**Kick-off: patrolling litter bin for indoor public spaces**

Exhibition halls and stations want a bin that comes to visitors. We will build a self-driving litter bin shaped like a penguin, with a white face and belly and a dark cap and back.

**Use**
- Carries 10 kg of litter, at least 30 litres.
- Takes cups and bottles up to 130 mm across. The opening's centre is 700 to 950 mm above the floor.
- One attendant empties it without tools. Spilled drinks must not reach the electrics.
- No fixings visible on the white faces.

**Driving**
- 0.5 m/s on level indoor floors. It also crosses 10 mm sills and climbs 1 in 12 ramps.
- Turns on the spot within a 600 mm circle. At most 1,100 mm tall and 45 kg empty.
- Eight hours on one charge at 24 V, with an average draw of 70 W.

**Safety**
- Stops for people, and stops short of open stairs in both directions of travel, on wet floors too.
- Empty, it withstands a steady push of a fifth of its weight at 900 mm height, from any side (the share IEC 62368-1 uses).
- It has an emergency stop to IEC 60947-5-5. No single fault may leave the drive live after a stop.
- With a flat battery, one person can roll it away.

**Interface**
- Our existing dock has two sprung contacts at 42 mm centres. They press upward on the robot's rear underside, 29 mm above the floor, and charge a 24 V battery at 5 A. The dock sends a 38 kHz infrared homing signal.

**Business**
- 200 a year. Works cost 4,000 dollars, with tooling spread over the first 400.
- We are a small service-robot builder. No single tool may cost more than 15,000 dollars, and two fitters assemble with hand tools and simple jigs.

**Design reasoning**

Sizes are in mm. The front is −y and heights are from the floor.

## What the brief turns into

- Loaded mass is 40 + 10 = 50 kg, or 490 N. A 1 in 12 ramp pulls back with 490 × sin 4.8° = 41 N.
- A push of a fifth of the weight at 900 needs every tipping line 0.2 × 900 = 180 from the centre of mass. That is hard inside a penguin's narrow foot.
- Eight hours at 70 W is 560 Wh.

## Standing and turning on a narrow foot

**1. Two driven wheels on the middle axis, with four casters.** A steered drive wheel would need two motors as well, plus a steering bearing and reducer. One caster in front would be simpler, but the diagonal tipping line would then lie 108 from the centre; a pair at x = ±60 makes it 128. All four casters stand about 160 out, where they swing to the skirt. The 5.6 kg battery sits between the wheels, in an opening of the 8 mm steel base plate.

**2. Hub motors, direct drive.** At 0.5 m/s a 170 wheel turns at 56 rpm, so no reducer is needed. The ramp asks 41 × 0.085 / 2 = 1.7 N m a wheel. The motor is rated for 5, with 10 at peak, and its spring-applied brake holds 3 without power.

**3. Sprung trailing arms.** With fixed wheels, front casters on a 10 sill would lift the tyres about 5 off the floor. Each arm therefore drops 12 and rises 6. Its pivot is 102 ahead of the axle and 62 up, so forward push presses the tyre down by 62/102 = 0.61 of itself. A pivot behind the axle would unload it.
- The tyres carry 192 N at rest. I estimate that a 13 sill asks 190 N. The tyres then carry 192 + 0.61 × 190 = 308 N and need a friction of 0.62. The motors can push 2 × 10 / 0.085 = 235 N.
- At that load each axle bends with 181 N × 39: about 26 MPa, even taken as a 14 round. The wheel stands 55 outside the arm's middle, which loads a plain bush with about 530 N: 4.4 MPa on 10 × 12.
- A 7.5 spring-wire bar ties the arms, so the body leans on the whole 330 track.

**4. A lever that lifts the tyres.** Releasing the brakes electrically fails with a flat battery. A bought over-centre lever on the back raises both arms by Bowden cables, and the robot rolls on its casters. Each cable needs 165 N; with sheath friction the lever pulls about 475 N of its rated 500.

## Getting litter in and the liner out

**5. The head opens and the liner lifts out.** A rear door loses: the posts leave 243 between them, and a round liner that narrow and 443 tall holds only 20 litres. Upward, the seam ring's 360 bore passes a liner 338 across, which holds about 33 litres. It is rotationally moulded polyethylene. The head asks 3.8 kg × 9.81 × 0.21 m = 7.8 N m; the hinge's springs give 7 and leave 0.8 to its friction of 3. Springs of 5 would leave 2.8, and worn friction would then drop the head on fingers. The springs fade evenly to nothing at 95°, and I estimate the head's centre of mass 80 above the hinge's axis. At 10° the head then asks 37.3 × (0.21 cos 10° − 0.08 sin 10°) = 7.2 and gets 6.3. That gap of 0.9 is the widest, about 2 N at the front rim, and from 40° on the head no longer sinks. Shut, gaskets and spring contacts add 2.4 to the springs' 7, which is 1.6 more than the head's own weight holds; the two catch magnets hold 2 × 15 N × 0.326 m = 9.8.

**6. Liquids have one way down.** The port's lowest point drains through a tube into the liner. An unpierced tray catches drips outside it, and a shelf, whose two holes the tray fills, roofs the boards. Tray and liner are keyed: put back turned, they stand too high for the head to shut, and its switch bars travel.

## Stopping before people and stairs

**7. Look ahead by more than the stopping distance.** A laser scanner sees through a wide slot, helped by ten ultrasonic pairs. Four sensors look through the slot at the floor 432 to 448 ahead of the axle; the middle pair looks 318 beyond the front casters' contact. At a friction of 0.3, braking gives 0.3 × 192 / (1 + 0.3 × 0.61) = 49 N. From 0.5 m/s that is 128 of skid plus 75 during the 150 ms delay: 203, and I allow 210. Four rear sensors lead by 100; backward it creeps at 0.15 m/s and stops in 35.

**8. Two relays in series.** One relay with a welded contact would leave the drive live. Each relay hangs on its own stop-button contact, and the controller tests each channel after a stop. The computer stays on.

**9. Battery.** 24 V × 30 Ah = 720 Wh; 80% of it runs 70 W for 8.2 hours.

## A penguin without costly moulds

**10. Formed shells on a metal frame.** Moulds for the large skins would break the tool limit, so they are vacuum formed in ABS, 4 thick on the body and 3 on the head. The body is widest at mid-height and could not leave a buck in one piece; it splits into belly, two flanks and back. Bonded lugs take the screws under the head, so none shows on white.

**11. Injection moulds only where they pay.** The panel lugs number 26 × 200 = 5,200 a year. Cap, bezel and throat are seen and need finer edges than forming gives.

## How the pieces are made

- Base plate, caster beams, deck, shelf, seam ring, head plate: laser-cut; threads and dowel seats machined.
- Battery cover, scanner bracket and bay, chute: cut and folded sheet.
- Arms and clevises: milled aluminium. Pillars, spacers, guide rods and spring sleeves: turned.
- Posts, hinge block and port drain: sawn from stock sections.
- Axle clamps, battery hatch and tabs: laser-cut steel. Charge contacts: laser-cut brass. Light ring and figure window: laser-cut acrylic; the ring is then turned, the window draped hot.
- Drip tray: vacuum formed. Cap strip: printed resin. Springs and anti-roll bar: spring wire. Pads and seals: cut from foam and rubber sheet.
- Sensor seats and contact block: nylon powder prints. Skirt lugs, light box, speaker seats and tray handle: ABS filament prints, which cement to the shells or the tray.
- Bought: motors, casters, battery, driver, computer, scanner, sensors, hinge, lift lever, switches. The five circuit boards are etched and reflowed to our own layouts.

## Leads that must move or part

- Motor leads have a loop beside the arm. Risers clip to the posts.
- Head signals cross the seam on twelve spring contacts, so no lead crosses the hinge.
- The pack's lead is slack enough to follow it out of the bottom hatch.

## Assembly and service

1. Fit beams, casters, dock contacts and rear sensors to the base plate.
2. Add guide rods, wheel units, anti-roll bar, springs, battery cover and scanner.
3. Build the deck aside with electronics, scanner bay and posts. Closing it preloads the springs.
4. Drop the belly onto its pins, then fit the seam ring and harness.
5. Fit the wired base cover, flanks and back panel.
6. Fit the battery from below, then shelf, tray and liner from above.
7. Fit the finished head. Tighten its outer hinge screws last, with the head shut.

Changing the battery means raising the robot or laying it down. A cradle must hold its 40 kg meanwhile, lest it fall on a fitter.

## Check against the brief

- **Litter 10 kg, 30 litres:** met; 33 litres to the brim, of which just under 30 lie below the grip openings. The 98 N of litter bends the 4 mm shelf with under 10 MPa, of about 240 at yield.
- **Opening:** met; 152 clear, centre at 819.
- **Emptying without tools; no fixings on white:** met; (7.8 − 7 − 2.4 + 9.8 + 3) / 0.41 = 27 N at the port opens the head, and the full liner, about 11.5 kg, lifts out by its grips. The white shells' screws all sit under the head.
- **Spills:** to be tested.
- **Size:** height met at 972. It now turns in a 522 circle over the hinge's barrels; with the wider foot and its bumper, the 600 circle has to be checked again.
- **45 kg:** open. The model is estimated at 40, but a base plate wider by 180 − 114 = 66 all round adds up to 6 kg in 8 mm steel. It must be pierced or thinner, and the robot weighed.
- **0.5 m/s and 1 in 12 ramps:** speed and climb met by calculation; the climb takes 1.7 of 5 N m and a friction of 41 / (192 + 0.61 × 41) = 0.19. Over a ramp's crest the arms rise about 5.8 of their 6, and the wider foot will ask for more than that.
- **10 mm sills:** to be tested; they need a dry floor and are taken forward.
- **Eight hours, 24 V, 70 W:** met by calculation if it draws 70 W; its consumers have yet to be summed and the average measured.
- **Stopping for people:** missed. Scanner and ultrasonic pairs are still to be tested, and there is no bumper for what they overlook. The skirt must get one that opens both relays at a touch; its place on the wider foot and its travel have to be worked out, and its force has to be tested.
- **Stairs:** on the present foot, met by calculation on the level, wet included. Missed on a wet ramp of 5°, close to 1 in 12: loaded, braking beats the slope by only 49 − 43 = 6 N, so even from half speed it can slide beyond 318. Stronger arm springs must load the tyres more; how much has to be worked out, with brakes and lift lever to match. Until they have held it on a wet ramp, no such ramp may end at a stair.
- **Push of a fifth (78 N):** missed. Backward, with the casters swung in, it tips at 392 × 114 / 900 = 50 N at most, and at less because the drooping arms let it lean; sideways at an estimated 60. With the head open it may take only 25. Only a wider foot would mend this; ballast would raise the push as well. So the foot must grow until every tipping line lies more than 180 from the centre of mass with the casters swung in. How much more, for lean and open head, has to be worked out, and with it the arms' travel over a crest, the stair sensors' lead, the mass and the 600 circle.
- **Stop button and single fault:** single fault met in the circuit; to be tested. The button's specification doesn't name IEC 60947-5-5 yet; it must, and the maker must certify it.
- **Rolling it away flat:** open. About 12 N should roll it, but the lever has only 5% in hand, which the stronger arm springs will use up; it must be a stronger one. It has no brake until the lever is down again. On a ramp it could run away, so the lever must drop the tyres when let go, with a grip at pushing height; the force to hold it has to be tested.
- **Dock:** met as drawn; contacts at 42 centres, 29 up, with a 38 kHz receiver and a 7 A fuse for the 5 A. The wider foot must keep the contacts within the dock's reach.
- **200 a year, tool limit, 4,000 dollars:** not costed. Formed skins, flat laser-cut plates and bought drive units serve them. Pieces, labour and tooling over the first 400 have to be summed, and every mould priced against 15,000 dollars.
- **Two fitters, hand tools, simple jigs:** not shown; a first build along the steps above has to prove it.

I haven't yet put these changes into the model below. Foot, arm springs, lift lever and bumper hold up its release; the cradle must be ready before the first battery goes in.

design.py (build123d, millimetres) builds the pieces and their assembly, and ends with product, the parts list, where each made piece names the folder of its shop programs. Its other words: bodies: what moves as one, the first standing still; joins: how the copies of a body hold; joints: a tree, each at 0 in the pose drawn; stops: copies that meet at the end of a range; rolls: how it runs on the floor; springs: their two ends; cables: drawn only; order: each copy with the way it comes from, and how far; show: about six seconds of the product at work; along: threaded on before the wire is fixed; carries: the load of its use; yearly: how many are made in a year; spec: the ratings, loads, sizes and flows of such a product; drives: what moves each axis; tools: tool points with their payload. Part 1 of 4:

FILE: design.py
"""OVO mobile litter bin: a penguin-shaped bin on a two-wheel base. The front is -y, the robot's left is +x."""
import functools
import math

from build123d import *


# ---------------------------------------------------------------- skin
# An arc of the outline is (greatest radius, height of that radius, radius of the arc).
BELLY_ARC = (235, 450, 2750)
FLANK_ARC = (241, 432, 3100)
WALL = 4
GAP = 1.5
SEAM_Z = 716
BELLY_BACK = -7  # the belly ends under the flanks
BELLY_HEM = [(186, 148), (146, 165)]  # (x, z), clear of the scanner slot
FLANK_BACK = 110  # x of the seam between flank and back panel
SKIRT_Z, KNEE_Z, KNEE_R, WAIST_Z = 36, 110, 300, 156
CHIN_Y, CHIN_ANGLE = -94, 18.5  # the base cover's rim rises toward the front
FACE_Y = -9  # where the dark shells begin at the seam
FLIPPER = [(FACE_Y, SEAM_Z), (-32, 672, 120), (-136, 578, 150), (-108, 425, 400), (0, 190, 45), (-72, WAIST_Z + GAP + 2)]  # (y, z, radius)
SLOT_W, SLOT_H, SLOT_Z, SLOT_ROUND = 280, 38, 139, 10.5  # its corners are rounded to the cutter
SONAR_ANGLES = [-98, -82, -28.5, -9.5, 9.5, 28.5, 82, 98, 160, 200]
SONAR_ROWS = (78, 106)
SONAR_D, SONAR_RIM, SONAR_BODY, SONAR_HOLE, SONAR_L = 16, 2.5, 14, 14.2, 14

HEAD_Z = SEAM_Z + GAP
DOME_R, DOME_Z, DOME_WALL, DOME_DRAFT = 221, 730, 3, 3.5
HOOD_BOND, CAP_BOND = 2, 1  # beads of polyurethane adhesive, which take up the formed dome's uneven wall
HOOD_WALL = 3
HOOD_PAD_D, HOOD_PADS = 12, [(180, 15), (120, 75), (-120, 75)]  # (bearing, lean); hood and cap each stand on three points while their beads cure
HOOD_R = DOME_R + HOOD_BOND + HOOD_WALL
CHEEK = [(FACE_Y, HEAD_Z), (32, 742, 60), (72, 800, 70), (38, 872, 100), (FACE_Y, 901)]  # (y, z, radius)
CROWN_R, CROWN_AT = 236, (0, -36, 734)
BRIM_R, BRIM_ANGLE, BRIM_END = 135, 58, 80  # in plan: a round nose between straight sides, which end under the hood
BRIM_Y, BRIM_ROUND, BRIM_DRAFT, CAP_WALL = -124, 8, 1, 3
CAP_FOOT_D, CAP_FEET = 14, [(0, BRIM_Y + 1), (-132, -30), (132, -30)]
CAP_STEP_Z, CAP_SHUT_OFF = 906, 5  # the steps of its lower edge, onto the hood and at the feet, lean where the mould's halves shut
NAPE_Y, NAPE_ANGLE = 28, 6  # the plane in which the cap runs out on the hood
STRIP_W, STRIP_HALF, STRIP_Y, STRIP_SWEEP, STRIP_DEEP, STRIP_PROUD = 16, 86, -32, 40, 1.5, 2.2
CAMERA_Z, CAMERA_D, CAMERA_HOLE, CAMERA_L = 931, 10, 10.2, 15
CAMERA_WAY, CAMERA_WAY_D = (0, 24.5), 14  # the hole for its lead
GRILLE_RISE, GRILLE_PITCH, GRILLE_HOLE, GRILLE_RINGS = 11, 10.5, 4, 3

PORT_TILT, PORT_R, THROAT_R = 27, 101, 76
PORT_OUT = math.sqrt(DOME_R**2 - PORT_R**2)
LIGHT_R, LIGHT_LAND_R, LIGHT_DEEP, LIGHT_T, LIGHT_CONE = 94, 91, 19, 12, 9
RING_BOARD_R, RING_BOARD_DEEP = (79.6, 97), 35.5
THROAT_DEEP, THROAT_WALL, THROAT_SEAT = 65, 2, 3
PORT_ROUND = 1.3  # half the wall, in the inside corners of bezel and throat
PORT_SEAL_R, PORT_SEAL_T = (78.1, 85.5), 6  # squeezed to 4.5
PORT_SCREW_R, PORT_SCREWS, PORT_BOSS_DEEP, PORT_FLANGE_R, PORT_FLANGE_T = 103, 6, 15.5, 109, 2.5
DRAIN_D, DRAIN_WALL, DRAIN_DEEP, DRAIN_HOLE, DRAIN_WAY = 6, 0.5, (21, 68), 6.1, 7  # from the lowest point of the port's mouth into the liner
BOARD_T = 1.6

# The lit figure, as (x, z) outlines; its corners are rounded to the cutter
FIGURE_HEAD = (-21, 567, 9)
FIGURE_MAN = [(-39, 555), (-17, 555), (-11, 543), (10, 527), (7, 522), (-14, 535), (-21, 543), (-22, 520), (-18, 463), (-31, 463), (-35, 514), (-41, 463), (-54, 463), (-47, 520), (-45, 537), (-57, 516), (-63, 520)]
FIGURE_BIN = [(13, 528), (22, 536, 12), (43, 530, 18), (43, 465), (7, 465), (7, 515), (11, 515), (11, 472), (27, 472), (14, 499, 8), (29, 516, 8), (23, 531, 4), (16, 524.5)]
FIGURE_ROUND = 1.6
WINDOW_AT, WINDOW_W, WINDOW_H, WINDOW_T = (-2.5, 520), 124, 130, 2  # (bearing, height)
BOX_W, BOX_H, BOX_DEEP, BOX_SCREWS = 144, 150, 24, (132, 138)

# ---------------------------------------------------------------- chassis
PLATE_Z, PLATE_T, PLATE_R = 44, 8, 203
PLATE_TOP = PLATE_Z + PLATE_T
WHEEL_R, WHEEL_W, TRACK = 85, 50, 330
WHEEL_NOTCH = (136, 86)
AXLE_D, AXLE_FLAT, AXLE_END = 16, 6, 90
DROOP, BUMP = 12, 6  # the casters on a 13 sill lift the axle by 7
# Each wheel trails on a carrier that swings about a pivot ahead of it, so its push presses it down: the tyres carry 192 N and 0.61 of the push.
# With 10 kg aboard, a square sill of 13 asks 190 N at most, of the motors' 235; the tyres then carry 308 N and need a friction of 0.62.
# Braking moves load from the tyres to the casters in the same way, so no stop that the tyres can grip lifts a caster.
PIVOT_Y, PIVOT_Z, PIVOT_PIN, NOSE_R = -102, 62, (10, 55), 9
PIVOT_D = PIVOT_PIN[0] - 0.02  # the pin is ground to f7, so it runs free in the bushes once they are pressed in
ROD_X, ROD_Y, ROD_D = 110, 39, 10  # behind each axle, a rod carries the spring and both rubber stops
ROD_SEAT, ROD_SPIGOT = 8, (7.96, 3.5)  # reamed H7 in base plate and deck; the spigot's (diameter, length)
CARRIER_W, CARRIER_FACE, CARRIER_END, CARRIER_ROUND = 32, -84, 56, 5.5
SEAT_Z, SEAT_D, SEAT_DEEP, ROD_WAY = 84, 29, 1.5, 14  # the spring's seat on the carrier's tail
CLAMP_L, CLAMP_W, CLAMP_T, CLAMP_GAP, CLAMP_SCREWS = CARRIER_W, 44, 8, 0.5, (18, 30)
BUSH_D, BUSH_L, BUSH_FLANGE = 12, 12, (18, 1)  # wrapped bush with a flange, ISO 3547, pressed into 12 H7
CLEVIS_GAP, CLEVIS_EAR, CLEVIS_H, CLEVIS_TAIL = 34.2, 10, 21, 34  # the carrier has 0.2 of end play
CLEVIS_FOOT, CLEVIS_FLOOR, CLEVIS_THROAT, CLEVIS_SCREW, CLEVIS_DOWEL = 8, 4, 15, (22.5, 16), (11, 26)
DOWEL_D, DOWEL_L, SET_SCREW = 4, 10, (5, 6)  # dowels m6, in holes reamed H7
DOWEL_SLOT = (5, 4.02)  # of two dowels, the left locates a piece in a reamed hole, and the right clocks it in a slot that points at the left
# The anti-roll bar ties the carriers with 12 N for each mm between the wheels, so sideways the robot stands on its whole track:
# 45 N at 900 leans it 1 degree.
BAR_D, BAR_Y, BAR_Z, BAR_BEND, BAR_GRIP, BAR_HOLE = 7.5, -106, 80.5, 20, 38, 7.7
# The lift lever on the back pulls both carriers up by Bowden cables, and the robot then rolls on its casters, whatever its brakes and battery do.
# Of the stroke of 16, the first 11 are idle and leave the suspension free, 3.5 lift the tyres by 5, and the rest is stretch at 165 N a cable.
LIFT_Y, LIFT_IDLE, LIFT_SEAT_Z, LIFT_BORE, LIFT_WAY, NIPPLE, NIPPLE_SINKS = -30, 11, 84, 11, 4, (6, 8), 2.4  # the nipple seats in the drill's cone
LIFT_Z, LIFT_TURN, LIFT_CASE, LIFT_SCREW, LIFT_HOLE, LIFT_HANDLE = 480, 90, (50, 110, 22), 28, 15, 100
ADJUSTER_THREAD, ADJUSTER_HEAD, ADJUSTER_OUT, ADJUSTER_NUT, SHEATH_D, SHEATH_BEND, SHEATH_KNEE_Y = 20, 7, 6, 3, 5, 30, 185
SLEEVE_D, SLEEVE_BORE, FLANGE_D, FLANGE_T = 19, 10.3, 30, 2
PILLAR_THREAD, ROD_THREAD, SHELF_THREAD, POST_THREAD, LEAF_THREAD = (6, 19), (5, 18), (4, 12), (6, 16), (5, 14)  # (size, depth)
BUMPER_D, BUMPER_T, BUMPER_GRIP = 19, 6, 0.6
SPRING_D, SPRING_WIRE, SPRING_COILS, SPRING_FREE = 28, 2.5, 11, 128  # 44 N each; at its wheel 60 N and 4.2 N a mm
FRONT_CASTER, REAR_CASTER = (60, -148), (90, 132)  # each swings out to the skirt; the front pair stands well forward, against braking
CASTER_H, CASTER_R, CASTER_TRAIL = 68, 25, 18
CASTER_PLATE, CASTER_PLATE_T, CASTER_SCREWS, CASTER_WAY = 52, 2.5, 40, 76
BEAM_T, BEAM_Y, FRONT_BEAM_Y = 6, (95, 160), (-116, -176)
BEAM_TOP = CASTER_H + BEAM_T
PILLAR_AT, PILLAR_D, REAR_SPACERS, FRONT_SPACER = (160, 105), 16, [(28, 112), (130, 105)], (9, -156)
DECK_Z, DECK_T, DECK_R = 194, 4, 217
DECK_TOP = DECK_Z + DECK_T
BATTERY, BATTERY_PLAY, BATTERY_SOCKET = (132, 152, 136), 1, (62, 20)  # the socket's (y, z)
HATCH, HATCH_SCREW, PLUG_WAY = (204, 164), (80, 38), (66, 24)  # the hatch lies between the rod screws' flanges
TAB_X, TAB_W, TAB_REACH = 78, 14, 16
PAD_T, PAD_FITTED = 10, 7
COVER_T, COVER_LEG_W, COVER_EAR_W, COVER_EAR_H, COVER_FOOT_Y, COVER_SCREW = 2, 70, 100, 22, 94, (22, 88)
SCANNER_Y, SCANNER_Z, SCANNER_W, SCANNER_BASE, SCANNER_H, SCANNER_SCREWS = -182, 96, 56, 20, 54, 40  # its axis stands ahead of the slot's ends, for a fan of 180 degrees
BRACKET_T, BRACKET_W, BRACKET_Y, BRACKET_SCREW = 2, 54, (-124, -146, -208), (18, -132)
BAY_T, BAY_W, BAY_R, BAY_BACK, BAY_FLANGE, BAY_SCREWS, BAY_WAY = 1.5, 312, 220, -144, (120, 24), [(-42, -158), (42, -158)], 9
# Four drop sensors look out through the scanner slot at the floor 450 ahead; at any angle to an edge they lead every wheel by 318 of travel.
# The longest stop from 0.5 m/s on the level takes 210: 150 ms until the brakes have closed on a dead driver, then a skid, loaded, at a friction of 0.3.
# Where the gyro reads a slope, the robot goes down it at half speed.
EDGE_SENSORS, EDGE_Z, EDGE_TILT = [(62, -161, 0), (100, -165, 22)], 166, 60  # each window's (x, y, bearing)
EDGE_BAR, EDGE_BAR_Z, EDGE_SCREW_X, EDGE_PEG = (226, 3, 18), 173, 94, (62, 4)  # the peg's (x, diameter)
# Four more look out under the skirt behind, and lead by 100; backward the robot creeps at 0.15 m/s and stops in 35.
DROP_ANGLES, DROP_R, DROP_Z, DROP_TILT = [-163, -122, 163, 122], 195, 33, 55
DROP_CASE, DROP_EARS, DROP_SCREWS = (18, 10, 8), (28, 6, 1.5), 23
DROP_SEAT_R, DROP_SEAT_T, DROP_SLOT_R, DROP_SLOT_W = 175, 4, 184, 8
CONTACT_AT, CONTACT, CONTACT_Z = (21, 172), (28, 38, 2), 29
NUT_H, EYE_T, EYE_REACH, EYE_H = 3.2, 0.8, 7.5, 11
BLOCK, BLOCK_SCREWS = (76, 44), (160, 184)
SKIRT_LUG_ANGLES, SKIRT_LUG_R = [-132, -48, 0, 48, 132], 192
GROMMET_AT, GROMMET_HOLE, GROMMET_BORE = (116, 74), 36, 30

# ---------------------------------------------------------------- electronics bay and upper frame
DRIVER_AT, DRIVER, DRIVER_SCREWS = (0, 102), (150, 84, 32), (140, 60)
COMPUTER_AT, COMPUTER, COMPUTER_SCREWS = (0, -102), (150, 84, 40), (140, 60)
RANGER_AT, RANGER, RANGER_SCREWS = (0, 181), (110, 40, 22), (100, 24)
STANDOFF_L, STANDOFF_D, BOARD_INSET = 12, 4.2, 4.5
POWER_AT, POWER_BOARD = (-38, 0), (124, 96)
CONTROL_AT, CONTROL_BOARD = (66, 0), (72, 96)
HEAD_BOARD_AT, HEAD_BOARD = (0, 148), (90, 56)
SHELF_Z, SHELF_R, SHELF_SCREW_R, SHELF_POST_D = 254, 164, 154, 12
TRAY_Z = SHELF_Z + DECK_T
TRAY_WALL, TRAY_H, TRAY_DRAFT = 3, 50, 5
TRAY_R, TRAY_FLARE = (146, 177), 35  # its floor lies between the heads of the shelf's screws, its flare centres the liner, and its mouth stands 6 beyond the liner's belt
HANDLE_L, HANDLE_W, HANDLE_H, HANDLE_T, HANDLE_FOOT = 120, 20, 27, 5, 14
# Two sumps key the tray in the shelf's finger holes, and the tray's handle keys the liner by a keyway in its floor, with the grips to the sides.
# Put back turned, either stands so high that the head can't shut, and the head switch then bars travel.
FINGER_Y, FINGER_D = 116, 42
SUMP_R, SUMP_DEEP, SUMP_ROUND = (13, 17), 15, 7
LINER_Z = TRAY_Z + TRAY_WALL
LINER_R, LINER_H, LINER_WALL, LINER_ROUND = (150, 169), 443, 3, 15
LINER_BELT, LINER_DRAFT = 325, 1  # widest at the belt
KEYWAY, KEYWAY_DRAFT, KEYWAY_ROUND = (180, 42, 32), 12, 9
GRIP_W, GRIP_H, GRIP_DOWN = 110, 32, 36
GRIP_X, GRIP_RECESS, GRIP_ROUND = 122, 62, 10  # the wall steps in at each grip, which leaves the fingers 50 inside the seam ring
POST_W, POST_BORE, POST_R, POST_ANGLES = 20, 5, 192, [45, 135, 225, 315]
RISERS = {"harness": (135, -1), "stop": (225, -1), "light": (315, 1)}  # (post's bearing, side)
CLIP_R, CLIP_Z = 7, (310, 570)
RING_Z, RING_T, RING_BORE = 701, 6, 180  # liner, tray and shelf come out through the bore
RING_TOP = RING_Z + RING_T
LUG_W, LUG_H, LUG_REACH, LUG_RIB, LUG_SLOPE, LUG_BOND = 44, 12, 19, 2.6, 4.5, 0.15
# Lugs are bonded in a jig with the holes of deck and ring (or head plate, or base plate), where the shell stands on its trimmed edge.
# A panel hangs from slots in the ring, which set its seams; its lower lugs drop onto pins, which are screwed into the bare deck.
LUG_SLOT, LUG_PIN, LUG_LIFT = 7, (4, 12, 3), 1  # the pin's diameter, height and thread; the gap under a lower lug
BELLY_LUGS, FLANK_LUGS, BACK_LUGS = [-78, -25, 25, 78], [103, 143, -103, -143], [160, -160]
HEAD_LUGS = [-157, -105, -52, 52, 105, 157]
GASKET_R, GASKET_T, GASKET_SPAN = (183, 193), 10, (82, 98)
CATCH_ANGLES, CATCH_R, HEAD_SWITCH_ANGLE = [-64, 64], 198, -116
COUPLER_ANGLE, COUPLER_R, COUPLER_SCREWS = 121, 197, 48  # spring contacts across the seam: no lead crosses the hinge
COUPLER_FLANGE, COUPLER_BODY, COUPLER_NOSE, COUPLER_PITCH = (60, 15, 3.9), (24, 12, 10), (35, 9, 7), 3
# The hinge is dowelled at both ends, and the pin block floats on shoulder screws; its coned guide pins centre it within 0.15 before a contact touches.
COUPLER_FLOAT, COUPLER_SHOULDER = 1.25, (5, 4, 4)  # the shoulder's diameter and length, and its thread
BUS_SOCKET, LINE_SOCKET, CAMERA_SOCKET = 7, 0, -7  # along both blocks: each pin meets the pad straight under it
GUIDE_X, GUIDE_D, GUIDE_HOLE, GUIDE_DEEP, GUIDE_CONE = 13, 4, 4.3, 6, 3
HEAD_PLATE_Z, HEAD_PLATE_R = 714, 214
HEAD_PLATE_TOP = HEAD_PLATE_Z + DECK_T
HINGE_Y, HINGE_Z, HINGE_W, HINGE_OPEN = 239, 710.5, 100, 95
BARREL_R, BARREL_L = 12, 140
HINGE_ROWS, HINGE_MOVING_X, HINGE_FIXED_X, LEAF_T = (193, 207), 12, (-42, -14, 14, 42), 4
ARM_DOWEL, BLOCK_DOWEL = (17.5, 200), (42, 194)
HINGE_FACE, HINGE_BLOCK, HINGE_BLOCK_X = HINGE_Y - BARREL_R - 1, (40, 25), 30
CHUTE_T, CHUTE_X, CHUTE_BACK_X, CHUTE_FOOT_X, CHUTE_TOP = 1.5, 90, 87, 110, 872
CHUTE_ROOF_Y, CHUTE_FLOOR_Y, CHUTE_BACK_ANGLE, CHUTE_BACK_L = (-60, 36), (-140, 108), 68, 178  # the back wall drips below the head plate
CHUTE_RELIEF, CHUTE_LAP, CHUTE_SEAM = 8, 14, 0.4
CHUTE_SCREW_X, CHUTE_SCREW_Y, FILL_Y, FILL_HOLE = 102, (-125, -16, 93), -5, 18.2
STOP_Z, MAIN_Z, PANEL_HOLE, PANEL_PAINT = 640, 330, 22.3, 0.15
JACK_Z, JACK_HOLE = 290, 8.2
VENT_X, VENT_L, VENT_W, VENT_ROWS = 36, 56, 6, (218, 230, 242, 254)
SPEAKER_D, SPEAKER_SEAT, SPEAKER_SCREW_R = 82, 205, 36.5
# Where each plug stands on its board, as (x, y).
POWER_PLUGS = {"drive": (-54, 22), "battery": (-54, -26), "dock": (-4, -24), "jack": (8, -24), "interlock": (22, -32), "switch": (-8, 41), "stop": (10, 41), "light": (24, -41), "computer": (38, -41), "link": (55, 0)}
CONTROL_PLUGS = {"link": (-29, 3.5), "dock": (-29, 24), "driver": (-12, 41), "head": (12, 41), "computer": (-12, -41), "sonar": (12, -41), **{k: (29, 28 - 14 * n) for n, k in enumerate(("switch", 3, 2, 1, 0))}}
HEAD_PLUGS = {"bus": (38, 0), "ring": (-38, 0), "left": (26, -21), "right": (-26, -21), "fill": (0, -21)}
LIGHT_PLUG, RING_PLUG = (-25, -66), (0, 88)
PLUG_H, POWER_PLUG_H = 7, 11
EDGE_BREAK = 0.3  # cut edges that a hand meets, on pieces too large to tumble
CLEAR = {3: 3.4, 4: 4.5, 5: 5.5, 6: 6.6}  # ISO 273, medium
PITCH = {3: 0.5, 4: 0.7, 5: 0.8, 6: 1.0}

BOTTOM = (Align.CENTER, Align.CENTER, Align.MIN)
TOP = (Align.CENTER, Align.CENTER, Align.MAX)
FLIP = Rot(180, 0, 0)
FAR = 600


# ---------------------------------------------------------------- places
def sin(a):
    return math.sin(math.radians(a))


def cos(a):
    return math.cos(math.radians(a))


def polar(bearing, r):
    """A point in plan; bearing 0 is the front, 90 the robot's left."""
    return r * sin(bearing), -r * cos(bearing)


def around(bearing, r, z):
    """A place on the body whose -y points outward."""
    return Location((*polar(bearing, r), z), (0, 0, bearing))


def outward(bearing, r, z):
    """A place on the body whose +z points outward."""
    return around(bearing, r, z) * Rot(90, 0, 0)


def on_dome(bearing, lean, r):
    """A place on the head's sphere whose +z points outward; lean is measured from upright."""
    return Pos(0, 0, DOME_Z) * Rot(0, 0, bearing) * Rot(lean, 0, 0) * Pos(0, 0, r)


def corners(x, y, at=(0, 0)):
    return [(at[0] + i * x, at[1] + j * y) for j in (-1, 1) for i in (-1, 1)]


def pair(x, y):
    """Left, then right."""
    return [(x, y), (-x, y)]


def pitched(size, at=(0, 0)):
    return corners(size[0] / 2, size[1] / 2, at)


def board_holes(size, at=(0, 0)):
    return corners(size[0] / 2 - BOARD_INSET, size[1] / 2 - BOARD_INSET, at)


def radius_at(arc, z, inset=0.0):
    r, top, bend = arc
    return r - bend + math.sqrt((bend - inset) ** 2 - (z - top) ** 2)


KNEE_LEAN = math.degrees(math.asin((FLANK_ARC[1] - KNEE_Z) / FLANK_ARC[2]))
KNEE_ARC = (radius_at(FLANK_ARC, KNEE_Z) + KNEE_R * (1 - cos(KNEE_LEAN)), KNEE_Z + KNEE_R * sin(KNEE_LEAN), KNEE_R)


def dark_radius(z, inset=0.0):
    return radius_at(KNEE_ARC if z < KNEE_Z else FLANK_ARC, z, inset)


def dome_radius(z, r):
    """The head is a sphere on a short drafted skirt."""
    if z < DOME_Z + r * sin(DOME_DRAFT):
        return (r - (z - DOME_Z) * sin(DOME_DRAFT)) / cos(DOME_DRAFT)
    return math.sqrt(r**2 - (z - DOME_Z) ** 2)


def on_skirt(bearing, z):
    """The face of a level probe whose rim stops on the base cover."""
    return outward(bearing, dark_radius(z + SONAR_D / 2) + SONAR_RIM, z)


def looking_down(tilt):
    """From a drop sensor's window to its back, with +z along its beam; tilt is measured from plumb."""
    return Rot(180 - tilt, 0, 0) * Pos(0, 0, -DROP_CASE[2])


def swing(rise):
    """The angle of a carrier whose axle has risen so far."""
    high = WHEEL_R - PIVOT_Z
    reach = math.hypot(PIVOT_Y, high)
    return round(math.degrees(math.asin((high + rise) / reach) - math.asin(high / reach)), 1)


def swung(y, z, angle):
    """The height of a carrier's point at that angle."""
    return PIVOT_Z + (y - PIVOT_Y) * sin(angle) + (z - PIVOT_Z) * cos(angle)


def keel_z(y):
    """The carrier's underside, which lies flat on its rubber stop at full droop."""
    return PIVOT_Z + (PLATE_TOP + BUMPER_T - swung(y, PIVOT_Z, swing(-DROOP))) / cos(swing(-DROOP))


def lug_r(bearing, z):
    """How far out a panel lug's screw stands."""
    arc = BELLY_ARC if bearing in BELLY_LUGS else FLANK_ARC
    return radius_at(arc, z, WALL) - LUG_BOND - LUG_REACH


PANEL_LUGS = BELLY_LUGS + FLANK_LUGS + BACK_LUGS
LOW_LUG_Z, HIGH_LUG_Z, HEAD_LUG_Z = DECK_TOP + LUG_LIFT + LUG_H / 2, RING_Z - LUG_H / 2, HEAD_PLATE_TOP + LUG_H / 2
LOW_LUG_AT = [polar(a, lug_r(a, LOW_LUG_Z)) for a in PANEL_LUGS]
HIGH_LUG_AT = [polar(a, lug_r(a, HIGH_LUG_Z)) for a in PANEL_LUGS]
HEAD_LUG_R = dome_radius(HEAD_LUG_Z, DOME_R - DOME_WALL) - LUG_BOND - LUG_REACH
HEAD_LUG_AT = [polar(a, HEAD_LUG_R) for a in HEAD_LUGS]
SKIRT_LUG_AT = [polar(a, SKIRT_LUG_R) for a in SKIRT_LUG_ANGLES]
POSTS_AT = [polar(a, POST_R) for a in POST_ANGLES]
SHELF_AT = [polar(a, SHELF_SCREW_R) for a in (0, 90, 180, 270)]
CATCHES_AT = [polar(a, CATCH_R) for a in CATCH_ANGLES]
HEAD_SWITCH_AT = polar(HEAD_SWITCH_ANGLE, CATCH_R)
STRIKERS_AT = [*CATCHES_AT, HEAD_SWITCH_AT]  # the third is the switch's steel target
RODS_AT, PIVOTS_AT, LIFTS_AT = pair(ROD_X, ROD_Y), pair(ROD_X, PIVOT_Y), pair(ROD_X, LIFT_Y)
CLEVIS_SCREWS_AT, CLEVIS_DOWELS_AT = ([(x + u, y + v) for x, y in PIVOTS_AT for u, v in pair(*at)] for at in (CLEVIS_SCREW, CLEVIS_DOWEL))
PIN_SET_X, BAR_SET_Y = (PIVOT_PIN[1] + CLEVIS_GAP) / 4, CARRIER_FACE + BAR_GRIP / 2
FRONT_PILLARS_AT, REAR_PILLARS_AT = corners(*PILLAR_AT)[:2], corners(*PILLAR_AT)[2:]
REAR_SPACERS_AT = [spot for at in REAR_SPACERS for spot in pair(*at)]
BEAM_SCREWS_AT = REAR_SPACERS_AT + pair(*FRONT_SPACER)
SPACERS_AT = BEAM_SCREWS_AT + FRONT_PILLARS_AT
FINGERS_AT = [(0, -FINGER_Y), (0, FINGER_Y)]
TABS_AT = [(TAB_X, 0), (-TAB_X, 0)]
DROP_SEATS = [around(a, DROP_R, PLATE_Z) for a in DROP_ANGLES]
DROP_SEATS_AT = [polar(a, DROP_SEAT_R) for a in DROP_ANGLES]
DROP_LOOK = Pos(0, 0, DROP_Z - PLATE_Z) * looking_down(DROP_TILT)  # a sensor's back on its seat
EDGE_LOOKS = [Pos(s * x, y, EDGE_Z) * Rot(0, 0, s * bearing) * looking_down(EDGE_TILT) for s in (-1, 1) for x, y, bearing in EDGE_SENSORS]
DROP_LOOKS = EDGE_LOOKS + [at * DROP_LOOK for at in DROP_SEATS]
EDGE_WALL = Pos(0, BAY_BACK, EDGE_BAR_Z) * Rot(-90, 0, 0)  # on the scanner bay's back wall; +z points into it
DROP_EARS_AT = [(s * DROP_SCREWS / 2, 0) for s in (-1, 1)]
CASTERS_AT = pair(*FRONT_CASTER)[::-1] + pair(*REAR_CASTER)[::-1]
CASTER_SCREWS_AT = [spot for at in CASTERS_AT for spot in pitched((CASTER_SCREWS, CASTER_SCREWS), at)]
CONTACTS_AT = [(s * CONTACT_AT[0], CONTACT_AT[1]) for s in (-1, 1)]
BRACKET_SCREWS_AT = [(s * BRACKET_SCREW[0], BRACKET_SCREW[1]) for s in (-1, 1)]
HINGE_BLOCK_AT = [(s * HINGE_BLOCK_X, y) for y in HINGE_ROWS for s in (-1, 1)]
HINGE_BLOCK_Z = RING_Z - HINGE_BLOCK[1]
LEAF_SCREWS = [Pos(x, HINGE_FACE, RING_Z - HINGE_BLOCK[1] / 2) * Rot(-90, 0, 0) for x in HINGE_FIXED_X]
MOVING_LEAF_AT = [(s * HINGE_MOVING_X, y) for y in HINGE_ROWS for s in (-1, 1)]
CHUTE_SCREWS_AT = [(s * CHUTE_SCREW_X, y) for y in CHUTE_SCREW_Y for s in (-1, 1)]
BAY_BOARD_HOLES = board_holes(POWER_BOARD, POWER_AT) + board_holes(CONTROL_BOARD, CONTROL_AT)
UNIT_SCREWS_AT = pitched(DRIVER_SCREWS, DRIVER_AT) + pitched(COMPUTER_SCREWS, COMPUTER_AT)
RANGER_SCREWS_AT = pitched(RANGER_SCREWS, RANGER_AT)
COUPLER = around(COUPLER_ANGLE, COUPLER_R, 0)
COUPLER_EARS_AT = [(s * COUPLER_SCREWS / 2, 0) for s in (-1, 1)]
COUPLER_SCREWS_AT = [tuple((COUPLER * Pos(*at)).position)[:2] for at in COUPLER_EARS_AT]
PAD_BLOCK, PIN_BLOCK = COUPLER * Pos(0, 0, RING_Z) * FLIP, COUPLER * Pos(0, 0, HEAD_PLATE_TOP)
SIDES = [Rot(0, 0, 0), Rot(0, 0, 180)]  # left, right
ROD_L = DECK_Z - PLATE_TOP + 2 * ROD_SPIGOT[1]
CLAMP_Z = WHEEL_R + AXLE_FLAT
CARRIER_TOP = CLAMP_Z - CLAMP_GAP
BUMPER_Z = round(swung(ROD_Y + BUMPER_D / 2, SEAT_Z, swing(BUMP)), 1)
SPRING_FITTED = DECK_Z - FLANGE_T - SEAT_Z
NIPPLE_Z, ADJUSTER_Z = LIFT_SEAT_Z + NIPPLE_SINKS - LIFT_IDLE, DECK_TOP + ADJUSTER_OUT
SLEEVE_L = DECK_Z - BUMPER_Z - BUMPER_T
COVER_TOP = PLATE_Z + BATTERY[2] + PAD_FITTED + COVER_T
CAMERA = outward(0, -BRIM_Y, CAMERA_Z)
NAPE = Plane((0, NAPE_Y, DOME_Z), z_dir=(0, -cos(NAPE_ANGLE), sin(NAPE_ANGLE)))
PORT = on_dome(0, 90 - PORT_TILT, PORT_OUT)  # +z points out of the port
PORT_BACK = RING_BOARD_DEEP + BOARD_T
DRAIN_AT = (0, DRAIN_D / 2 - LIGHT_R)
PORT_SCREWS_AT = [(PORT_SCREW_R * cos(360 * k / PORT_SCREWS), PORT_SCREW_R * sin(360 * k / PORT_SCREWS)) for k in range(PORT_SCREWS)]
SPEAKERS = [on_dome(a, 90 - GRILLE_RISE, SPEAKER_SEAT) for a in (90, -90)]
SPEAKER_SCREWS_AT = [(SPEAKER_SCREW_R * sin(a), SPEAKER_SCREW_R * cos(a)) for a in (0, 120, 240)]
GRILLE = [(0, 0)] + [(k * GRILLE_PITCH * cos(60 * i / k), k * GRILLE_PITCH * sin(60 * i / k)) for k in range(1, GRILLE_RINGS + 1) for i in range(6 * k)]
SONARS = [on_skirt(a, z) for a in SONAR_ANGLES for z in SONAR_ROWS]
DOCK_EYE = on_skirt(180, SONAR_ROWS[0])
WINDOW_R = radius_at(BELLY_ARC, WINDOW_AT[1], WALL) - 1.2
WINDOW_LEAN = math.degrees(math.asin((WINDOW_AT[1] - BELLY_ARC[1]) / BELLY_ARC[2]))
WINDOW = outward(WINDOW_AT[0], WINDOW_R, WINDOW_AT[1]) * Rot(-WINDOW_LEAN, 0, 0)


def on_back(z):
    """A place on the back panel's outer face, square to it."""
    return outward(180, dark_radius(z), z) * Rot(-math.degrees(math.asin((z - FLANK_ARC[1]) / FLANK_ARC[2])), 0, 0)


def beside_post(name, z):
    """A place on the post's face that a riser climbs; +x points away from the post."""
    bearing, side = RISERS[name]
    return around(bearing, POST_R, z) * Rot(0, 0, 90 - 90 * side) * Pos(POST_W / 2, 0, 0)


LIFT, LIFT_SCREWS_AT = on_back(LIFT_Z), [(0, -LIFT_SCREW), (0, LIFT_SCREW)]
CLIPS = [(name, z) for name in RISERS for z in CLIP_Z[:1 if name == "light" else 2]]


# ---------------------------------------------------------------- shapes that pieces share
def rounded_line(points):
    """Inside BuildLine: straight lines through (u, v) or (u, v, radius), with arcs at the corners that have a radius."""
    here = Vector(points[0][:2])
    for before, corner, after in zip(points, points[1:], points[2:]):
        at = Vector(corner[:2])
        if len(corner) == 2:
            Line(here, at)
            here = at
            continue
        way_in, way_out = (at - Vector(before[:2])).normalized(), (Vector(after[:2]) - at).normalized()
        leg = corner[2] * math.tan(math.radians(way_in.get_angle(way_out)) / 2)
        Line(here, at - way_in * leg)
        here = at + way_out * leg
        TangentArc(at - way_in * leg, here, tangent=way_in)
    Line(here, points[-1][:2])


def outline(points):
    """A closed face with corners as for rounded_line."""
    with BuildSketch() as face:
        with BuildLine():
            rounded_line([*points, points[0]])
        make_face()
    return face.sketch


def bent_strip(points, thickness, radius):
    """The section of a bent sheet: its outline lies thickness to the left of the line through points."""
    ways = [(Vector(b) - Vector(a)).normalized() for a, b in zip(points, points[1:])]
    lefts = [Vector(-w.Y, w.X) for w in ways]
    near, far = [tuple(points[0])], [tuple(Vector(points[0]) + lefts[0] * thickness)[:2]]
    for at, a, b, m, n in zip(points[1:], ways, ways[1:], lefts, lefts[1:]):
        left_turn = a.cross(b).Z > 0
        near.append((*at, radius + thickness * left_turn))
        far.append((*tuple(Vector(at) + (m + n) * (thickness / (1 + m.dot(n))))[:2], radius + thickness * (not left_turn)))
    return outline([*near, tuple(points[-1]), tuple(Vector(points[-1]) + lefts[-1] * thickness)[:2], *far[::-1]])


def turned(points):
    """A solid of revolution about z from (r, z) corners."""
    section = outline(points)
    with BuildPart() as part:
        revolve(Plane.XZ * section, Axis.Z)
    return part.part


@functools.cache
def barrel(arc, inset, z0, z1):
    """The body between two heights, inset from its outer face; the dark one turns in below the knee."""
    levels = [z0, *[z for z in (KNEE_Z, arc[1]) if z0 < z < z1], z1]
    runs = [(KNEE_ARC if high <= KNEE_Z else arc, low, high) for low, high in zip(levels, levels[1:])]
    with BuildPart() as part:
        with BuildSketch(Plane.XZ):
            with BuildLine():
                here = start = (radius_at(runs[0][0], z0, inset), z0)
                for a, low, high in runs:
                    end = (radius_at(a, high, inset), high)
                    ThreePointArc(here, (radius_at(a, (low + high) / 2, inset), (low + high) / 2), end)
                    here = end
                Polyline(here, (0, z1), (0, z0), start)
            make_face()
        revolve(axis=Axis.Z)
    return part.part.rotate(Axis.Z, 90 if arc == BELLY_ARC else 180 - 50)


@functools.cache
def dome(r, z0=HEAD_Z):
    with BuildPart() as part:
        with BuildSketch(Plane.XZ):
            with BuildLine():
                shoulder = (r * cos(DOME_DRAFT), DOME_Z + r * sin(DOME_DRAFT))
                Polyline((0, DOME_Z + r), (0, z0), (dome_radius(z0, r), z0), shoulder)
                ThreePointArc(shoulder, (r * cos(45), DOME_Z + r * sin(45)), (0, DOME_Z + r))
            make_face()
        revolve(axis=Axis.Z)
    return part.part.rotate(Axis.Z, 55)


def ball(r, at):
    """A sphere whose poles lie on x and whose seam lies underneath."""
    with BuildPart() as part:
        with Locations(Pos(at) * Rot(0, 90, 0)):
            Sphere(r)
    return part.part


def drill(places, d):
    """Inside BuildSketch: round holes."""
    with Locations(*places):
        Circle(d / 2, mode=Mode.SUBTRACT)


def lug_slots(places, bearings):
    """Inside BuildSketch: slots along the rim for the lugs' screws."""
    with Locations(*[Pos(*at) * Rot(0, 0, a) for at, a in zip(places, bearings)]):
        SlotOverall(LUG_SLOT, CLEAR[4], mode=Mode.SUBTRACT)


def dowel_seats(at):
    """Inside BuildSketch: the hole and the slot for a pair of dowels."""
    hole, slot = pair(*at)
    drill([hole], DOWEL_D)
    with Locations(slot):
        SlotOverall(*DOWEL_SLOT, mode=Mode.SUBTRACT)


def coupler_window(play, size):
    """Inside BuildSketch: the window and the two threads for a block of the seam's contacts."""
    with Locations(COUPLER):
        RectangleRounded(COUPLER_NOSE[0] + 2 * play, COUPLER_NOSE[1] + 2 * play, 2, mode=Mode.SUBTRACT)
    drill(COUPLER_SCREWS_AT, size)


def drilled(d, depth):
    """The room of a blind hole along +z, with the drill's point beyond its depth."""
    return turned([(0, 0), (d / 2, 0), (d / 2, depth), (0, depth + d / 2 / math.tan(math.radians(59)))])


def tapped_end(d, depth):
    """The (r, depth) corners of a blind tapped hole, from its mouth to the drill's point."""
    core, drilled = (d - PITCH[d]) / 2, depth + 4
    return [(d / 2, 0), (d / 2, depth), (core, depth), (core, drilled), (0, drilled + core / math.tan(math.radians(59)))]


def pillar_end(d, spigot=None):
    """The (r, depth) corners of a pillar's end: a chamfer, or a spigot with its lead-in and shoulder."""
    if not spigot:
        return [(d / 2 - 0.5, 0), (d / 2, 0.5)]
    r, length = spigot[0] / 2, spigot[1]
    return [(r - 0.5, 0), (r, 0.5), (r, length), (d / 2 - 0.2, length), (d / 2, length + 0.8)]


def pillar(d, length, thread, depth, spigot=None):
    """A turned pillar with a tapped hole in each end."""
    end = [*tapped_end(thread, depth)[::-1], *pillar_end(d, spigot)]
    return turned([*end, *[(r, length - z) for r, z in end[::-1]]])


# ---------------------------------------------------------------- shells
def figure():
    """The lit figure on the belly, in (x, z)."""
    with BuildSketch() as sketch:
        for points in (FIGURE_MAN, FIGURE_BIN):
            shape = outline(points)
            add(offset(offset(shape, -FIGURE_ROUND, mode=Mode.PRIVATE), FIGURE_ROUND, mode=Mode.PRIVATE))
        with Locations(FIGURE_HEAD[:2]):
            Circle(FIGURE_HEAD[2])
    return sketch.sketch


def hem_line():
    """The belly's lower edge from the front, in (x, z)."""
    (x0, z0), (x1, z1) = BELLY_HEM
    return [(-x0, z0), (-x1, z1, 40), (x1, z1, 40), (x0, z0)]


def make_belly():
    low = BELLY_HEM[0][1]
    cuts = [figure(), outline([*hem_line(), (0, low - 20)])]
    with BuildPart() as part:
        add(barrel(BELLY_ARC, 0, low, SEAM_Z))
        add(barrel(BELLY_ARC, WALL, low - 1, SEAM_Z + 1), mode=Mode.SUBTRACT)
        split(bisect_by=Plane.XZ.offset(-BELLY_BACK), keep=Keep.TOP)
        for cut in cuts:
            extrude(Plane.XZ * cut, FAR, dir=(0, -1, 0), mode=Mode.SUBTRACT)
    return part.part


@functools.cache
def dark_shell():
    with BuildPart() as part:
        add(barrel(FLANK_ARC, 0, WAIST_Z + GAP, SEAM_Z))
        add(barrel(FLANK_ARC, WALL, WAIST_Z, SEAM_Z + 1), mode=Mode.SUBTRACT)
    return part.part.rotate(Axis.Z, 140)


def flipper_line():
    """The flank's front edge from the side, in (y, z)."""
    return [*FLIPPER, (FLIPPER[-1][0], WAIST_Z - 10)]


@functools.cache
def make_left_flank():
    side = outline([*flipper_line(), (FAR, WAIST_Z - 10), (FAR, SEAM_Z + 10), (FACE_Y, SEAM_Z + 10)])
    with BuildPart() as part:
        add(dark_shell())
        extrude(Plane.YZ.offset(FLANK_BACK) * side, FAR, dir=(1, 0, 0), mode=Mode.INTERSECT)
    return part.part


def make_right_flank():
    left = make_left_flank()
    with BuildPart() as part:
        add(left)
        mirror(about=Plane.YZ, mode=Mode.REPLACE)
    return part.part


def vents():
    """In (x, z)."""
    with BuildSketch() as sketch:
        with Locations(*[(s * VENT_X, z) for s in (-1, 1) for z in VENT_ROWS]):
            SlotOverall(VENT_L, VENT_W)
    return sketch.sketch


def notch_line():
    """Round the hinge, in (x, z)."""
    x, low, high = HINGE_W / 2 + 2, HINGE_BLOCK_Z - 2, SEAM_Z + 10
    return [(-x, high), (-x, low, 3.5), (x, low, 3.5), (x, high)]


def make_back_panel():
    cuts = [vents(), outline(notch_line())]
    with BuildPart() as part:
        add(dark_shell())
        with Locations((0, FAR / 2, 0)):
            Box(2 * (FLANK_BACK - GAP), FAR, 3 * FAR, mode=Mode.INTERSECT)
        for cut in cuts:
            extrude(Plane.XZ * cut, FAR, dir=(0, 1, 0), mode=Mode.SUBTRACT)
        with Locations(on_back(STOP_Z), on_back(MAIN_Z)):  # 22 mm panel hole, IEC 60947-5-1
            Cylinder(PANEL_HOLE / 2, 20, mode=Mode.SUBTRACT)
        with Locations(on_back(JACK_Z)):
            Cylinder(JACK_HOLE / 2, 20, mode=Mode.SUBTRACT)
        with Locations(LIFT):
            Cylinder(LIFT_HOLE / 2, 20, mode=Mode.SUBTRACT)
            with Locations(*LIFT_SCREWS_AT):
                Cylinder(CLEAR[5] / 2, 20, mode=Mode.SUBTRACT)
    return part.part


def make_base_cover():
    chin = (CHIN_Y - 200 * cos(CHIN_ANGLE), WAIST_Z + 200 * sin(CHIN_ANGLE))
    side = outline([(FAR, 0), (FAR, WAIST_Z), (CHIN_Y, WAIST_Z), chin, (chin[0], 0)])
    with BuildPart() as part:
        add(barrel(FLANK_ARC, 0, SKIRT_Z, 230))
        add(barrel(FLANK_ARC, WALL, SKIRT_Z - 1, 231), mode=Mode.SUBTRACT)
        extrude(Plane.YZ * side, FAR, both=True, mode=Mode.INTERSECT)
        with BuildSketch(Plane.XZ):
            with Locations((0, SLOT_Z)):
                RectangleRounded(SLOT_W, SLOT_H, SLOT_ROUND)
        extrude(amount=FAR, mode=Mode.SUBTRACT)
        with Locations(*SONARS, DOCK_EYE):
            Cylinder(SONAR_HOLE / 2, SONAR_L, align=TOP, mode=Mode.SUBTRACT)
    return part.part


def make_head_dome():
    with BuildPart() as part:
        add(dome(DOME_R))
        add(dome(DOME_R - DOME_WALL, HEAD_Z - 1), mode=Mode.SUBTRACT)
        with Locations(PORT):
            Cylinder(PORT_R, 80, mode=Mode.SUBTRACT)
        with Locations(*[speaker * Pos(x, y) for speaker in SPEAKERS for x, y in GRILLE]):
            Cylinder(GRILLE_HOLE / 2, 30, align=BOTTOM, mode=Mode.SUBTRACT)
        with Locations(on_dome(*CAMERA_WAY, DOME_R)):
            Cylinder(CAMERA_WAY_D / 2, 12, mode=Mode.SUBTRACT)
    return part.part


def make_hood():
    side = outline([*CHEEK, (FACE_Y, 1000), (FAR, 1000), (FAR, SEAM_Z), (FACE_Y, SEAM_Z)])
    with BuildPart() as part:
        add(dome(HOOD_R).rotate(Axis.Z, -145))
        add(dome(HOOD_R - HOOD_WALL, HEAD_Z - 1).rotate(Axis.Z, -145), mode=Mode.SUBTRACT)
        extrude(Plane.YZ * side, FAR, both=True, mode=Mode.INTERSECT)
    return part.part


@functools.cache
def crown(inset):
    """The cap's body, inset from its outer face, before the head is taken out of it."""
    foot = DOME_Z + 50
    shift = inset + (foot - CAMERA_Z) * math.tan(math.radians(BRIM_DRAFT))
    apex = BRIM_Y + BRIM_R - (BRIM_R - shift) / cos(BRIM_ANGLE)
    x = (BRIM_END - apex) / math.tan(math.radians(BRIM_ANGLE))
    plan = outline([(-x, BRIM_END), (0, apex, BRIM_R - shift), (x, BRIM_END)])
    with BuildPart() as part:
        extrude(Pos(0, 0, foot) * plan, 210, dir=(0, 0, 1), taper=BRIM_DRAFT)
        add(ball(CROWN_R - inset, CROWN_AT), mode=Mode.INTERSECT)
        fillet([e for e in part.edges() if (e @ 0.5).Z > foot + 80 and (e @ 0.5).Y < BRIM_END - 20], BRIM_ROUND - inset)
    return part.part


def strip_band(play, r0, r1):
    """The red strip's band on the crown, between two radii of it."""
    with BuildPart() as part:
        with BuildSketch(Plane.XY.offset(DOME_Z + 150)):
            with BuildLine(mode=Mode.PRIVATE) as line:
                ThreePointArc((-STRIP_HALF, STRIP_Y + STRIP_SWEEP), (0, STRIP_Y), (STRIP_HALF, STRIP_Y + STRIP_SWEEP))
            SlotArc(line.edges()[0], STRIP_W + 2 * play)
        extrude(amount=120)
        add(ball(r1, CROWN_AT), mode=Mode.INTERSECT)
        add(ball(r0, CROWN_AT), mode=Mode.SUBTRACT)
    return part.part


def under_cap():
    """The dome and the hood with the bead on which the cap is bonded; three gaps in the bead leave the cap's feet."""
    step = Plane((0, FACE_Y - 0.5, CAP_STEP_Z), z_dir=(0, -cos(CAP_SHUT_OFF), sin(CAP_SHUT_OFF)))
    r, flare = CAP_FOOT_D / 2, CAP_FOOT_D * math.tan(math.radians(CAP_SHUT_OFF))
    with BuildPart() as part:
        add(ball(HOOD_R + CAP_BOND, (0, 0, DOME_Z)))
        split(bisect_by=step, keep=Keep.BOTTOM)
        add(ball(DOME_R + CAP_BOND, (0, 0, DOME_Z)))
        with Locations(*[(x, y, DOME_Z + math.sqrt(DOME_R**2 - x**2 - y**2)) for x, y in CAP_FEET]):
            Cone(r - flare, r + flare, 2 * CAP_FOOT_D, mode=Mode.SUBTRACT)
        add(ball(DOME_R + LUG_BOND, (0, 0, DOME_Z)))
    return part.part


def strip_bed():
    return strip_band(0.25, CROWN_R - STRIP_DEEP, CROWN_R + 3)


def make_cap():
    with BuildPart() as part:
        add(crown(0))
        add(crown(CAP_WALL), mode=Mode.SUBTRACT)
        split(bisect_by=NAPE, keep=Keep.TOP)
        add(under_cap(), mode=Mode.SUBTRACT)
        add(strip_bed(), mode=Mode.SUBTRACT)
        with Locations(CAMERA):
            Cylinder(CAMERA_HOLE / 2, 4 * CAP_WALL, mode=Mode.SUBTRACT)
    return part.part


def make_cap_strip():
    return strip_band(0, CROWN_R - STRIP_DEEP + 0.1, CROWN_R + STRIP_PROUD)


# ---------------------------------------------------------------- the port (z = 0 at the skin, +z outward)
def flange_z(r):
    """The face of the bezel's flange that is bonded to the dome from behind."""
    return math.sqrt((DOME_R - DOME_WALL - LUG_BOND) ** 2 - r**2) - PORT_OUT


def make_port_bezel():
    lip, rim, t = PORT_R - 0.4, PORT_FLANGE_R, PORT_FLANGE_T
    section = [(lip - 1.5, 0), (lip, 0), (lip + 0.1, flange_z(lip), PORT_ROUND / 2), (rim - 0.05, flange_z(rim)), (rim, flange_z(rim) - t), (lip - 0.5, flange_z(lip) - t - 1, PORT_ROUND), (LIGHT_R + 2.5, -LIGHT_DEEP), (LIGHT_R, -LIGHT_DEEP)]
    with BuildPart() as part:
        add(turned(section).rotate(Axis.Z, 30))
        with Locations(*[(x, y, -PORT_BOSS_DEEP) for x, y in PORT_SCREWS_AT]):
            Cone(3.2, 3.5, PORT_BOSS_DEEP + flange_z(PORT_SCREW_R + 3.5) - 0.2, align=BOTTOM)
            Cone(1.27, 1.19, 7.1, align=BOTTOM, mode=Mode.SUBTRACT)
    return part.part


def make_light_ring():
    """Its land is bonded to the bezel all round with clear sealant, so spills can only leave by the drain."""
    back, rim = -LIGHT_DEEP - LIGHT_T, RING_BOARD_R[1]
    ring = turned([(THROAT_R, back), (rim, back), (rim, -LIGHT_DEEP), (LIGHT_LAND_R, -LIGHT_DEEP), (THROAT_R, -LIGHT_DEEP - LIGHT_CONE)])
    with BuildPart() as part:
        add(ring)
        with Locations(DRAIN_AT):
            Hole(DRAIN_HOLE / 2)
    return part.part


def make_port_drain():
    with BuildPart() as part:
        with BuildSketch():
            Circle(DRAIN_D / 2)
            Circle(DRAIN_D / 2 - DRAIN_WALL, mode=Mode.SUBTRACT)
        extrude(amount=DRAIN_DEEP[1] - DRAIN_DEEP[0])
    return part.part


def make_ring_board():
    with BuildPart() as part:
        with BuildSketch():
            Circle(RING_BOARD_R[1])
            Circle(RING_BOARD_R[0], mode=Mode.SUBTRACT)
            SlotCenterPoint((0, -RING_BOARD_R[1]), DRAIN_AT, DRAIN_WAY, mode=Mode.SUBTRACT)
        extrude(amount=BOARD_T)
    return part.part

def make_port_seal():
    """Keeps spills that creep between throat and light ring off the LEDs, and holds their board down."""
    with BuildPart() as part:
        with BuildSketch():
            Circle(PORT_SEAL_R[1])
            Circle(PORT_SEAL_R[0], mode=Mode.SUBTRACT)
        extrude(amount=PORT_SEAL_T)
    return part.part


def make_throat():
    """Its walls are drafted away from the flange."""
    out, front, back = THROAT_R + THROAT_WALL, -LIGHT_DEEP - LIGHT_T, -PORT_BACK - PORT_FLANGE_T
    section = [(THROAT_R, front), (THROAT_R + 0.4, -THROAT_DEEP), (out + 0.1, -THROAT_DEEP), (out + 0.4, back, PORT_ROUND), (PORT_R, back), (PORT_R, -PORT_BACK), (out + 0.1, -PORT_BACK, PORT_ROUND), (out, front)]
    with BuildPart() as part:
        add(turned(section).rotate(Axis.Z, 30))
        with Locations(*[(x, y, back) for x, y in PORT_SCREWS_AT]):  # hollow pillars, which also centre the light ring
            Cone(PORT_FLANGE_R - PORT_SCREW_R, 5.2, -PORT_BOSS_DEEP - back, align=BOTTOM)
            Cone(3.6, 3.2, -PORT_BOSS_DEEP - back - THROAT_SEAT, align=BOTTOM, mode=Mode.SUBTRACT)
            Cylinder(CLEAR[3] / 2, PORT_BACK, align=BOTTOM, mode=Mode.SUBTRACT)
        with BuildSketch(Plane.XY.offset(back)):
            with Locations(RING_PLUG):  # window for the board's plug
                RectangleRounded(20, 14, 2)
            with Locations(DRAIN_AT):
                Circle(DRAIN_WAY / 2)
        extrude(amount=PORT_FLANGE_T, mode=Mode.SUBTRACT)
    return part.part


def make_speaker_seat():
    with BuildPart() as part:
        with BuildSketch():
            Circle(SPEAKER_D / 2)
            Circle(GRILLE_RINGS * GRILLE_PITCH + 1, mode=Mode.SUBTRACT)
        extrude(amount=20)
        add(ball(DOME_R - DOME_WALL - LUG_BOND, (0, 0, -SPEAKER_SEAT)), mode=Mode.INTERSECT)
        with Locations(*SPEAKER_SCREWS_AT):
            Cylinder(1.15, 8, align=BOTTOM, mode=Mode.SUBTRACT)
    return part.part


# ---------------------------------------------------------------- the lit figure (z = 0 at the window's crest, +z outward)
def window_skin(width, height, outer, inner):
    """A piece of the window's cylinder, its edges cut square to it."""
    half = math.degrees(width / 2 / WINDOW_R)
    with BuildPart() as part:
        with BuildSketch(Plane.YZ.offset(0)):
            with Locations((0, (outer + inner) / 2)):
                Rectangle(height, outer - inner)
        revolve(axis=Axis((0, 0, -WINDOW_R), (0, 1, 0)), revolution_arc=2 * half)
    return part.part.rotate(Axis((0, 0, -WINDOW_R), (0, 1, 0)), -half)


def make_window():
    skin = window_skin(WINDOW_W, WINDOW_H, 0, -WINDOW_T)
    with BuildPart() as part:
        add(skin)
    return part.part


def make_light_box():
    inside = WINDOW.inverse() * barrel(BELLY_ARC, WALL + LUG_BOND, WINDOW_AT[1] - 100, WINDOW_AT[1] + 100)
    rebate = window_skin(WINDOW_W + 0.8, WINDOW_H + 0.8, 5, -WINDOW_T - 0.1)
    with BuildPart() as part:
        with BuildSketch(Plane.XY.offset(-BOX_DEEP)):
            RectangleRounded(BOX_W, BOX_H, 6)
            RectangleRounded(WINDOW_W - 8, WINDOW_H - 7, 3, mode=Mode.SUBTRACT)
        extrude(amount=BOX_DEEP + 5)
        add(inside, mode=Mode.INTERSECT)
        add(rebate, mode=Mode.SUBTRACT)
        with Locations(*[(x, y, -BOX_DEEP) for x, y in pitched(BOX_SCREWS)]):
            Cylinder(1.15, 10, align=BOTTOM, mode=Mode.SUBTRACT)
    return part.part


def circuit_board(size, holes):
    with BuildPart() as part:
        with BuildSketch():
            RectangleRounded(*size, 3)
            drill(holes, 3.2)
        extrude(amount=BOARD_T)
    return part.part


def make_light_board():
    return circuit_board((BOX_W, BOX_H), pitched(BOX_SCREWS))


# ---------------------------------------------------------------- chassis
def make_base_plate():
    with BuildPart() as part:
        with BuildSketch():
            Circle(PLATE_R)
            with Locations(*[(s * (WHEEL_NOTCH[0] + 50), 0) for s in (-1, 1)]):
                RectangleRounded(100, 2 * WHEEL_NOTCH[1], 10, mode=Mode.SUBTRACT)
            RectangleRounded(*[side + 2 * BATTERY_PLAY for side in BATTERY[:2]], 3, mode=Mode.SUBTRACT)  # the battery comes out downward
            with Locations((-BATTERY[0] / 2, BATTERY_SOCKET[0])):
                RectangleRounded(*PLUG_WAY, 3, mode=Mode.SUBTRACT)
            drill(CASTERS_AT, CASTER_WAY)
            with Locations(*[around(a, PLATE_R, 0) for a in DROP_ANGLES]):  # each keys a drop sensor's seat and passes its lead
                RectangleRounded(DROP_SLOT_W, 2 * (PLATE_R - DROP_SLOT_R), 2, mode=Mode.SUBTRACT)
            drill(SPACERS_AT, CLEAR[6])
            drill(CLEVIS_SCREWS_AT, 6)
            drill(CLEVIS_DOWELS_AT, DOWEL_D)
            drill(RODS_AT, ROD_SEAT)
            drill(LIFTS_AT, LIFT_BORE)
            drill(CONTACTS_AT, 24)
            drill(corners(*COVER_SCREW) + corners(*HATCH_SCREW) + TABS_AT + DROP_SEATS_AT + SKIRT_LUG_AT + [(0, y) for y in BLOCK_SCREWS], 4)
        extrude(amount=PLATE_T)
    return part.part


def beam_outline(half):
    """A caster beam's plan, from the corners of its left half."""
    return outline([(0, half[0][1]), *half, *[(-x, y, r) for x, y, r in half[::-1]]])


def make_caster_beam():
    """The rear one."""
    near, far = BEAM_Y
    end = PILLAR_AT[0] + 10
    shape = beam_outline([(end, near, 6), (end, near + 19, 8), (REAR_CASTER[0] + 32, far, 10)])
    with BuildPart() as part:
        with BuildSketch():
            add(shape)
            drill(REAR_PILLARS_AT, CLEAR[6])
            drill(REAR_SPACERS_AT, 6)
            drill(CASTER_SCREWS_AT[8:], 5)
        extrude(amount=BEAM_T)
    return part.part


def make_front_beam():
    """It reaches round the carriers' pivots to the front pillars."""
    near, far = FRONT_BEAM_Y
    x, y = FRONT_PILLARS_AT[1]
    shape = beam_outline([(x - 18, near, 4), (x - 14, y + 10, 6), (x + 10, y + 10, 6), (x + 10, y - 11, 8), (FRONT_CASTER[0] + 46, far, 10)])
    with BuildPart() as part:
        with BuildSketch():
            add(shape)
            drill(FRONT_PILLARS_AT, CLEAR[6])
            drill(pair(*FRONT_SPACER), 6)
            drill(CASTER_SCREWS_AT[:8], 5)
            drill(BRACKET_SCREWS_AT, 4)
        extrude(amount=BEAM_T)
    return part.part


def make_beam_spacer():
    r, bore, length = PILLAR_D / 2, CLEAR[6] / 2, CASTER_H - PLATE_TOP
    return turned([(bore, 0), (r, 0), (r, length - 0.5), (r - 0.5, length), (bore, length)])


def make_deck_pillar():
    return pillar(PILLAR_D, DECK_Z - BEAM_TOP, *PILLAR_THREAD)


def make_guide_rod():
    return pillar(ROD_D, ROD_L, *ROD_THREAD, ROD_SPIGOT)


def make_shelf_pillar():
    return pillar(SHELF_POST_D, SHELF_Z - DECK_TOP, *SHELF_THREAD)


def carrier_side():
    """The carrier's outline before the axle's groove is cut, in (y, z): a nose round the pivot, a face for the anti-roll bar, and a tail."""
    front, low, high, tail = PIVOT_Y - NOSE_R, PIVOT_Z - NOSE_R, PIVOT_Z + NOSE_R, SEAT_Z + SEAT_DEEP
    throat, step, round_ = PIVOT_Y + 12, CLAMP_W / 2 - 1, CARRIER_ROUND
    return outline([(0, keel_z(0)), (CARRIER_END, keel_z(CARRIER_END), 2), (CARRIER_END, tail, 1), (step + 5, tail, round_), (step, CARRIER_TOP, 1), (CARRIER_FACE, CARRIER_TOP, 3), (CARRIER_FACE, high, round_),
                    (front, high, NOSE_R - 1), (front, low, NOSE_R - 1), (PIVOT_Y + 4, low, NOSE_R - 1), (throat, keel_z(throat), round_)])
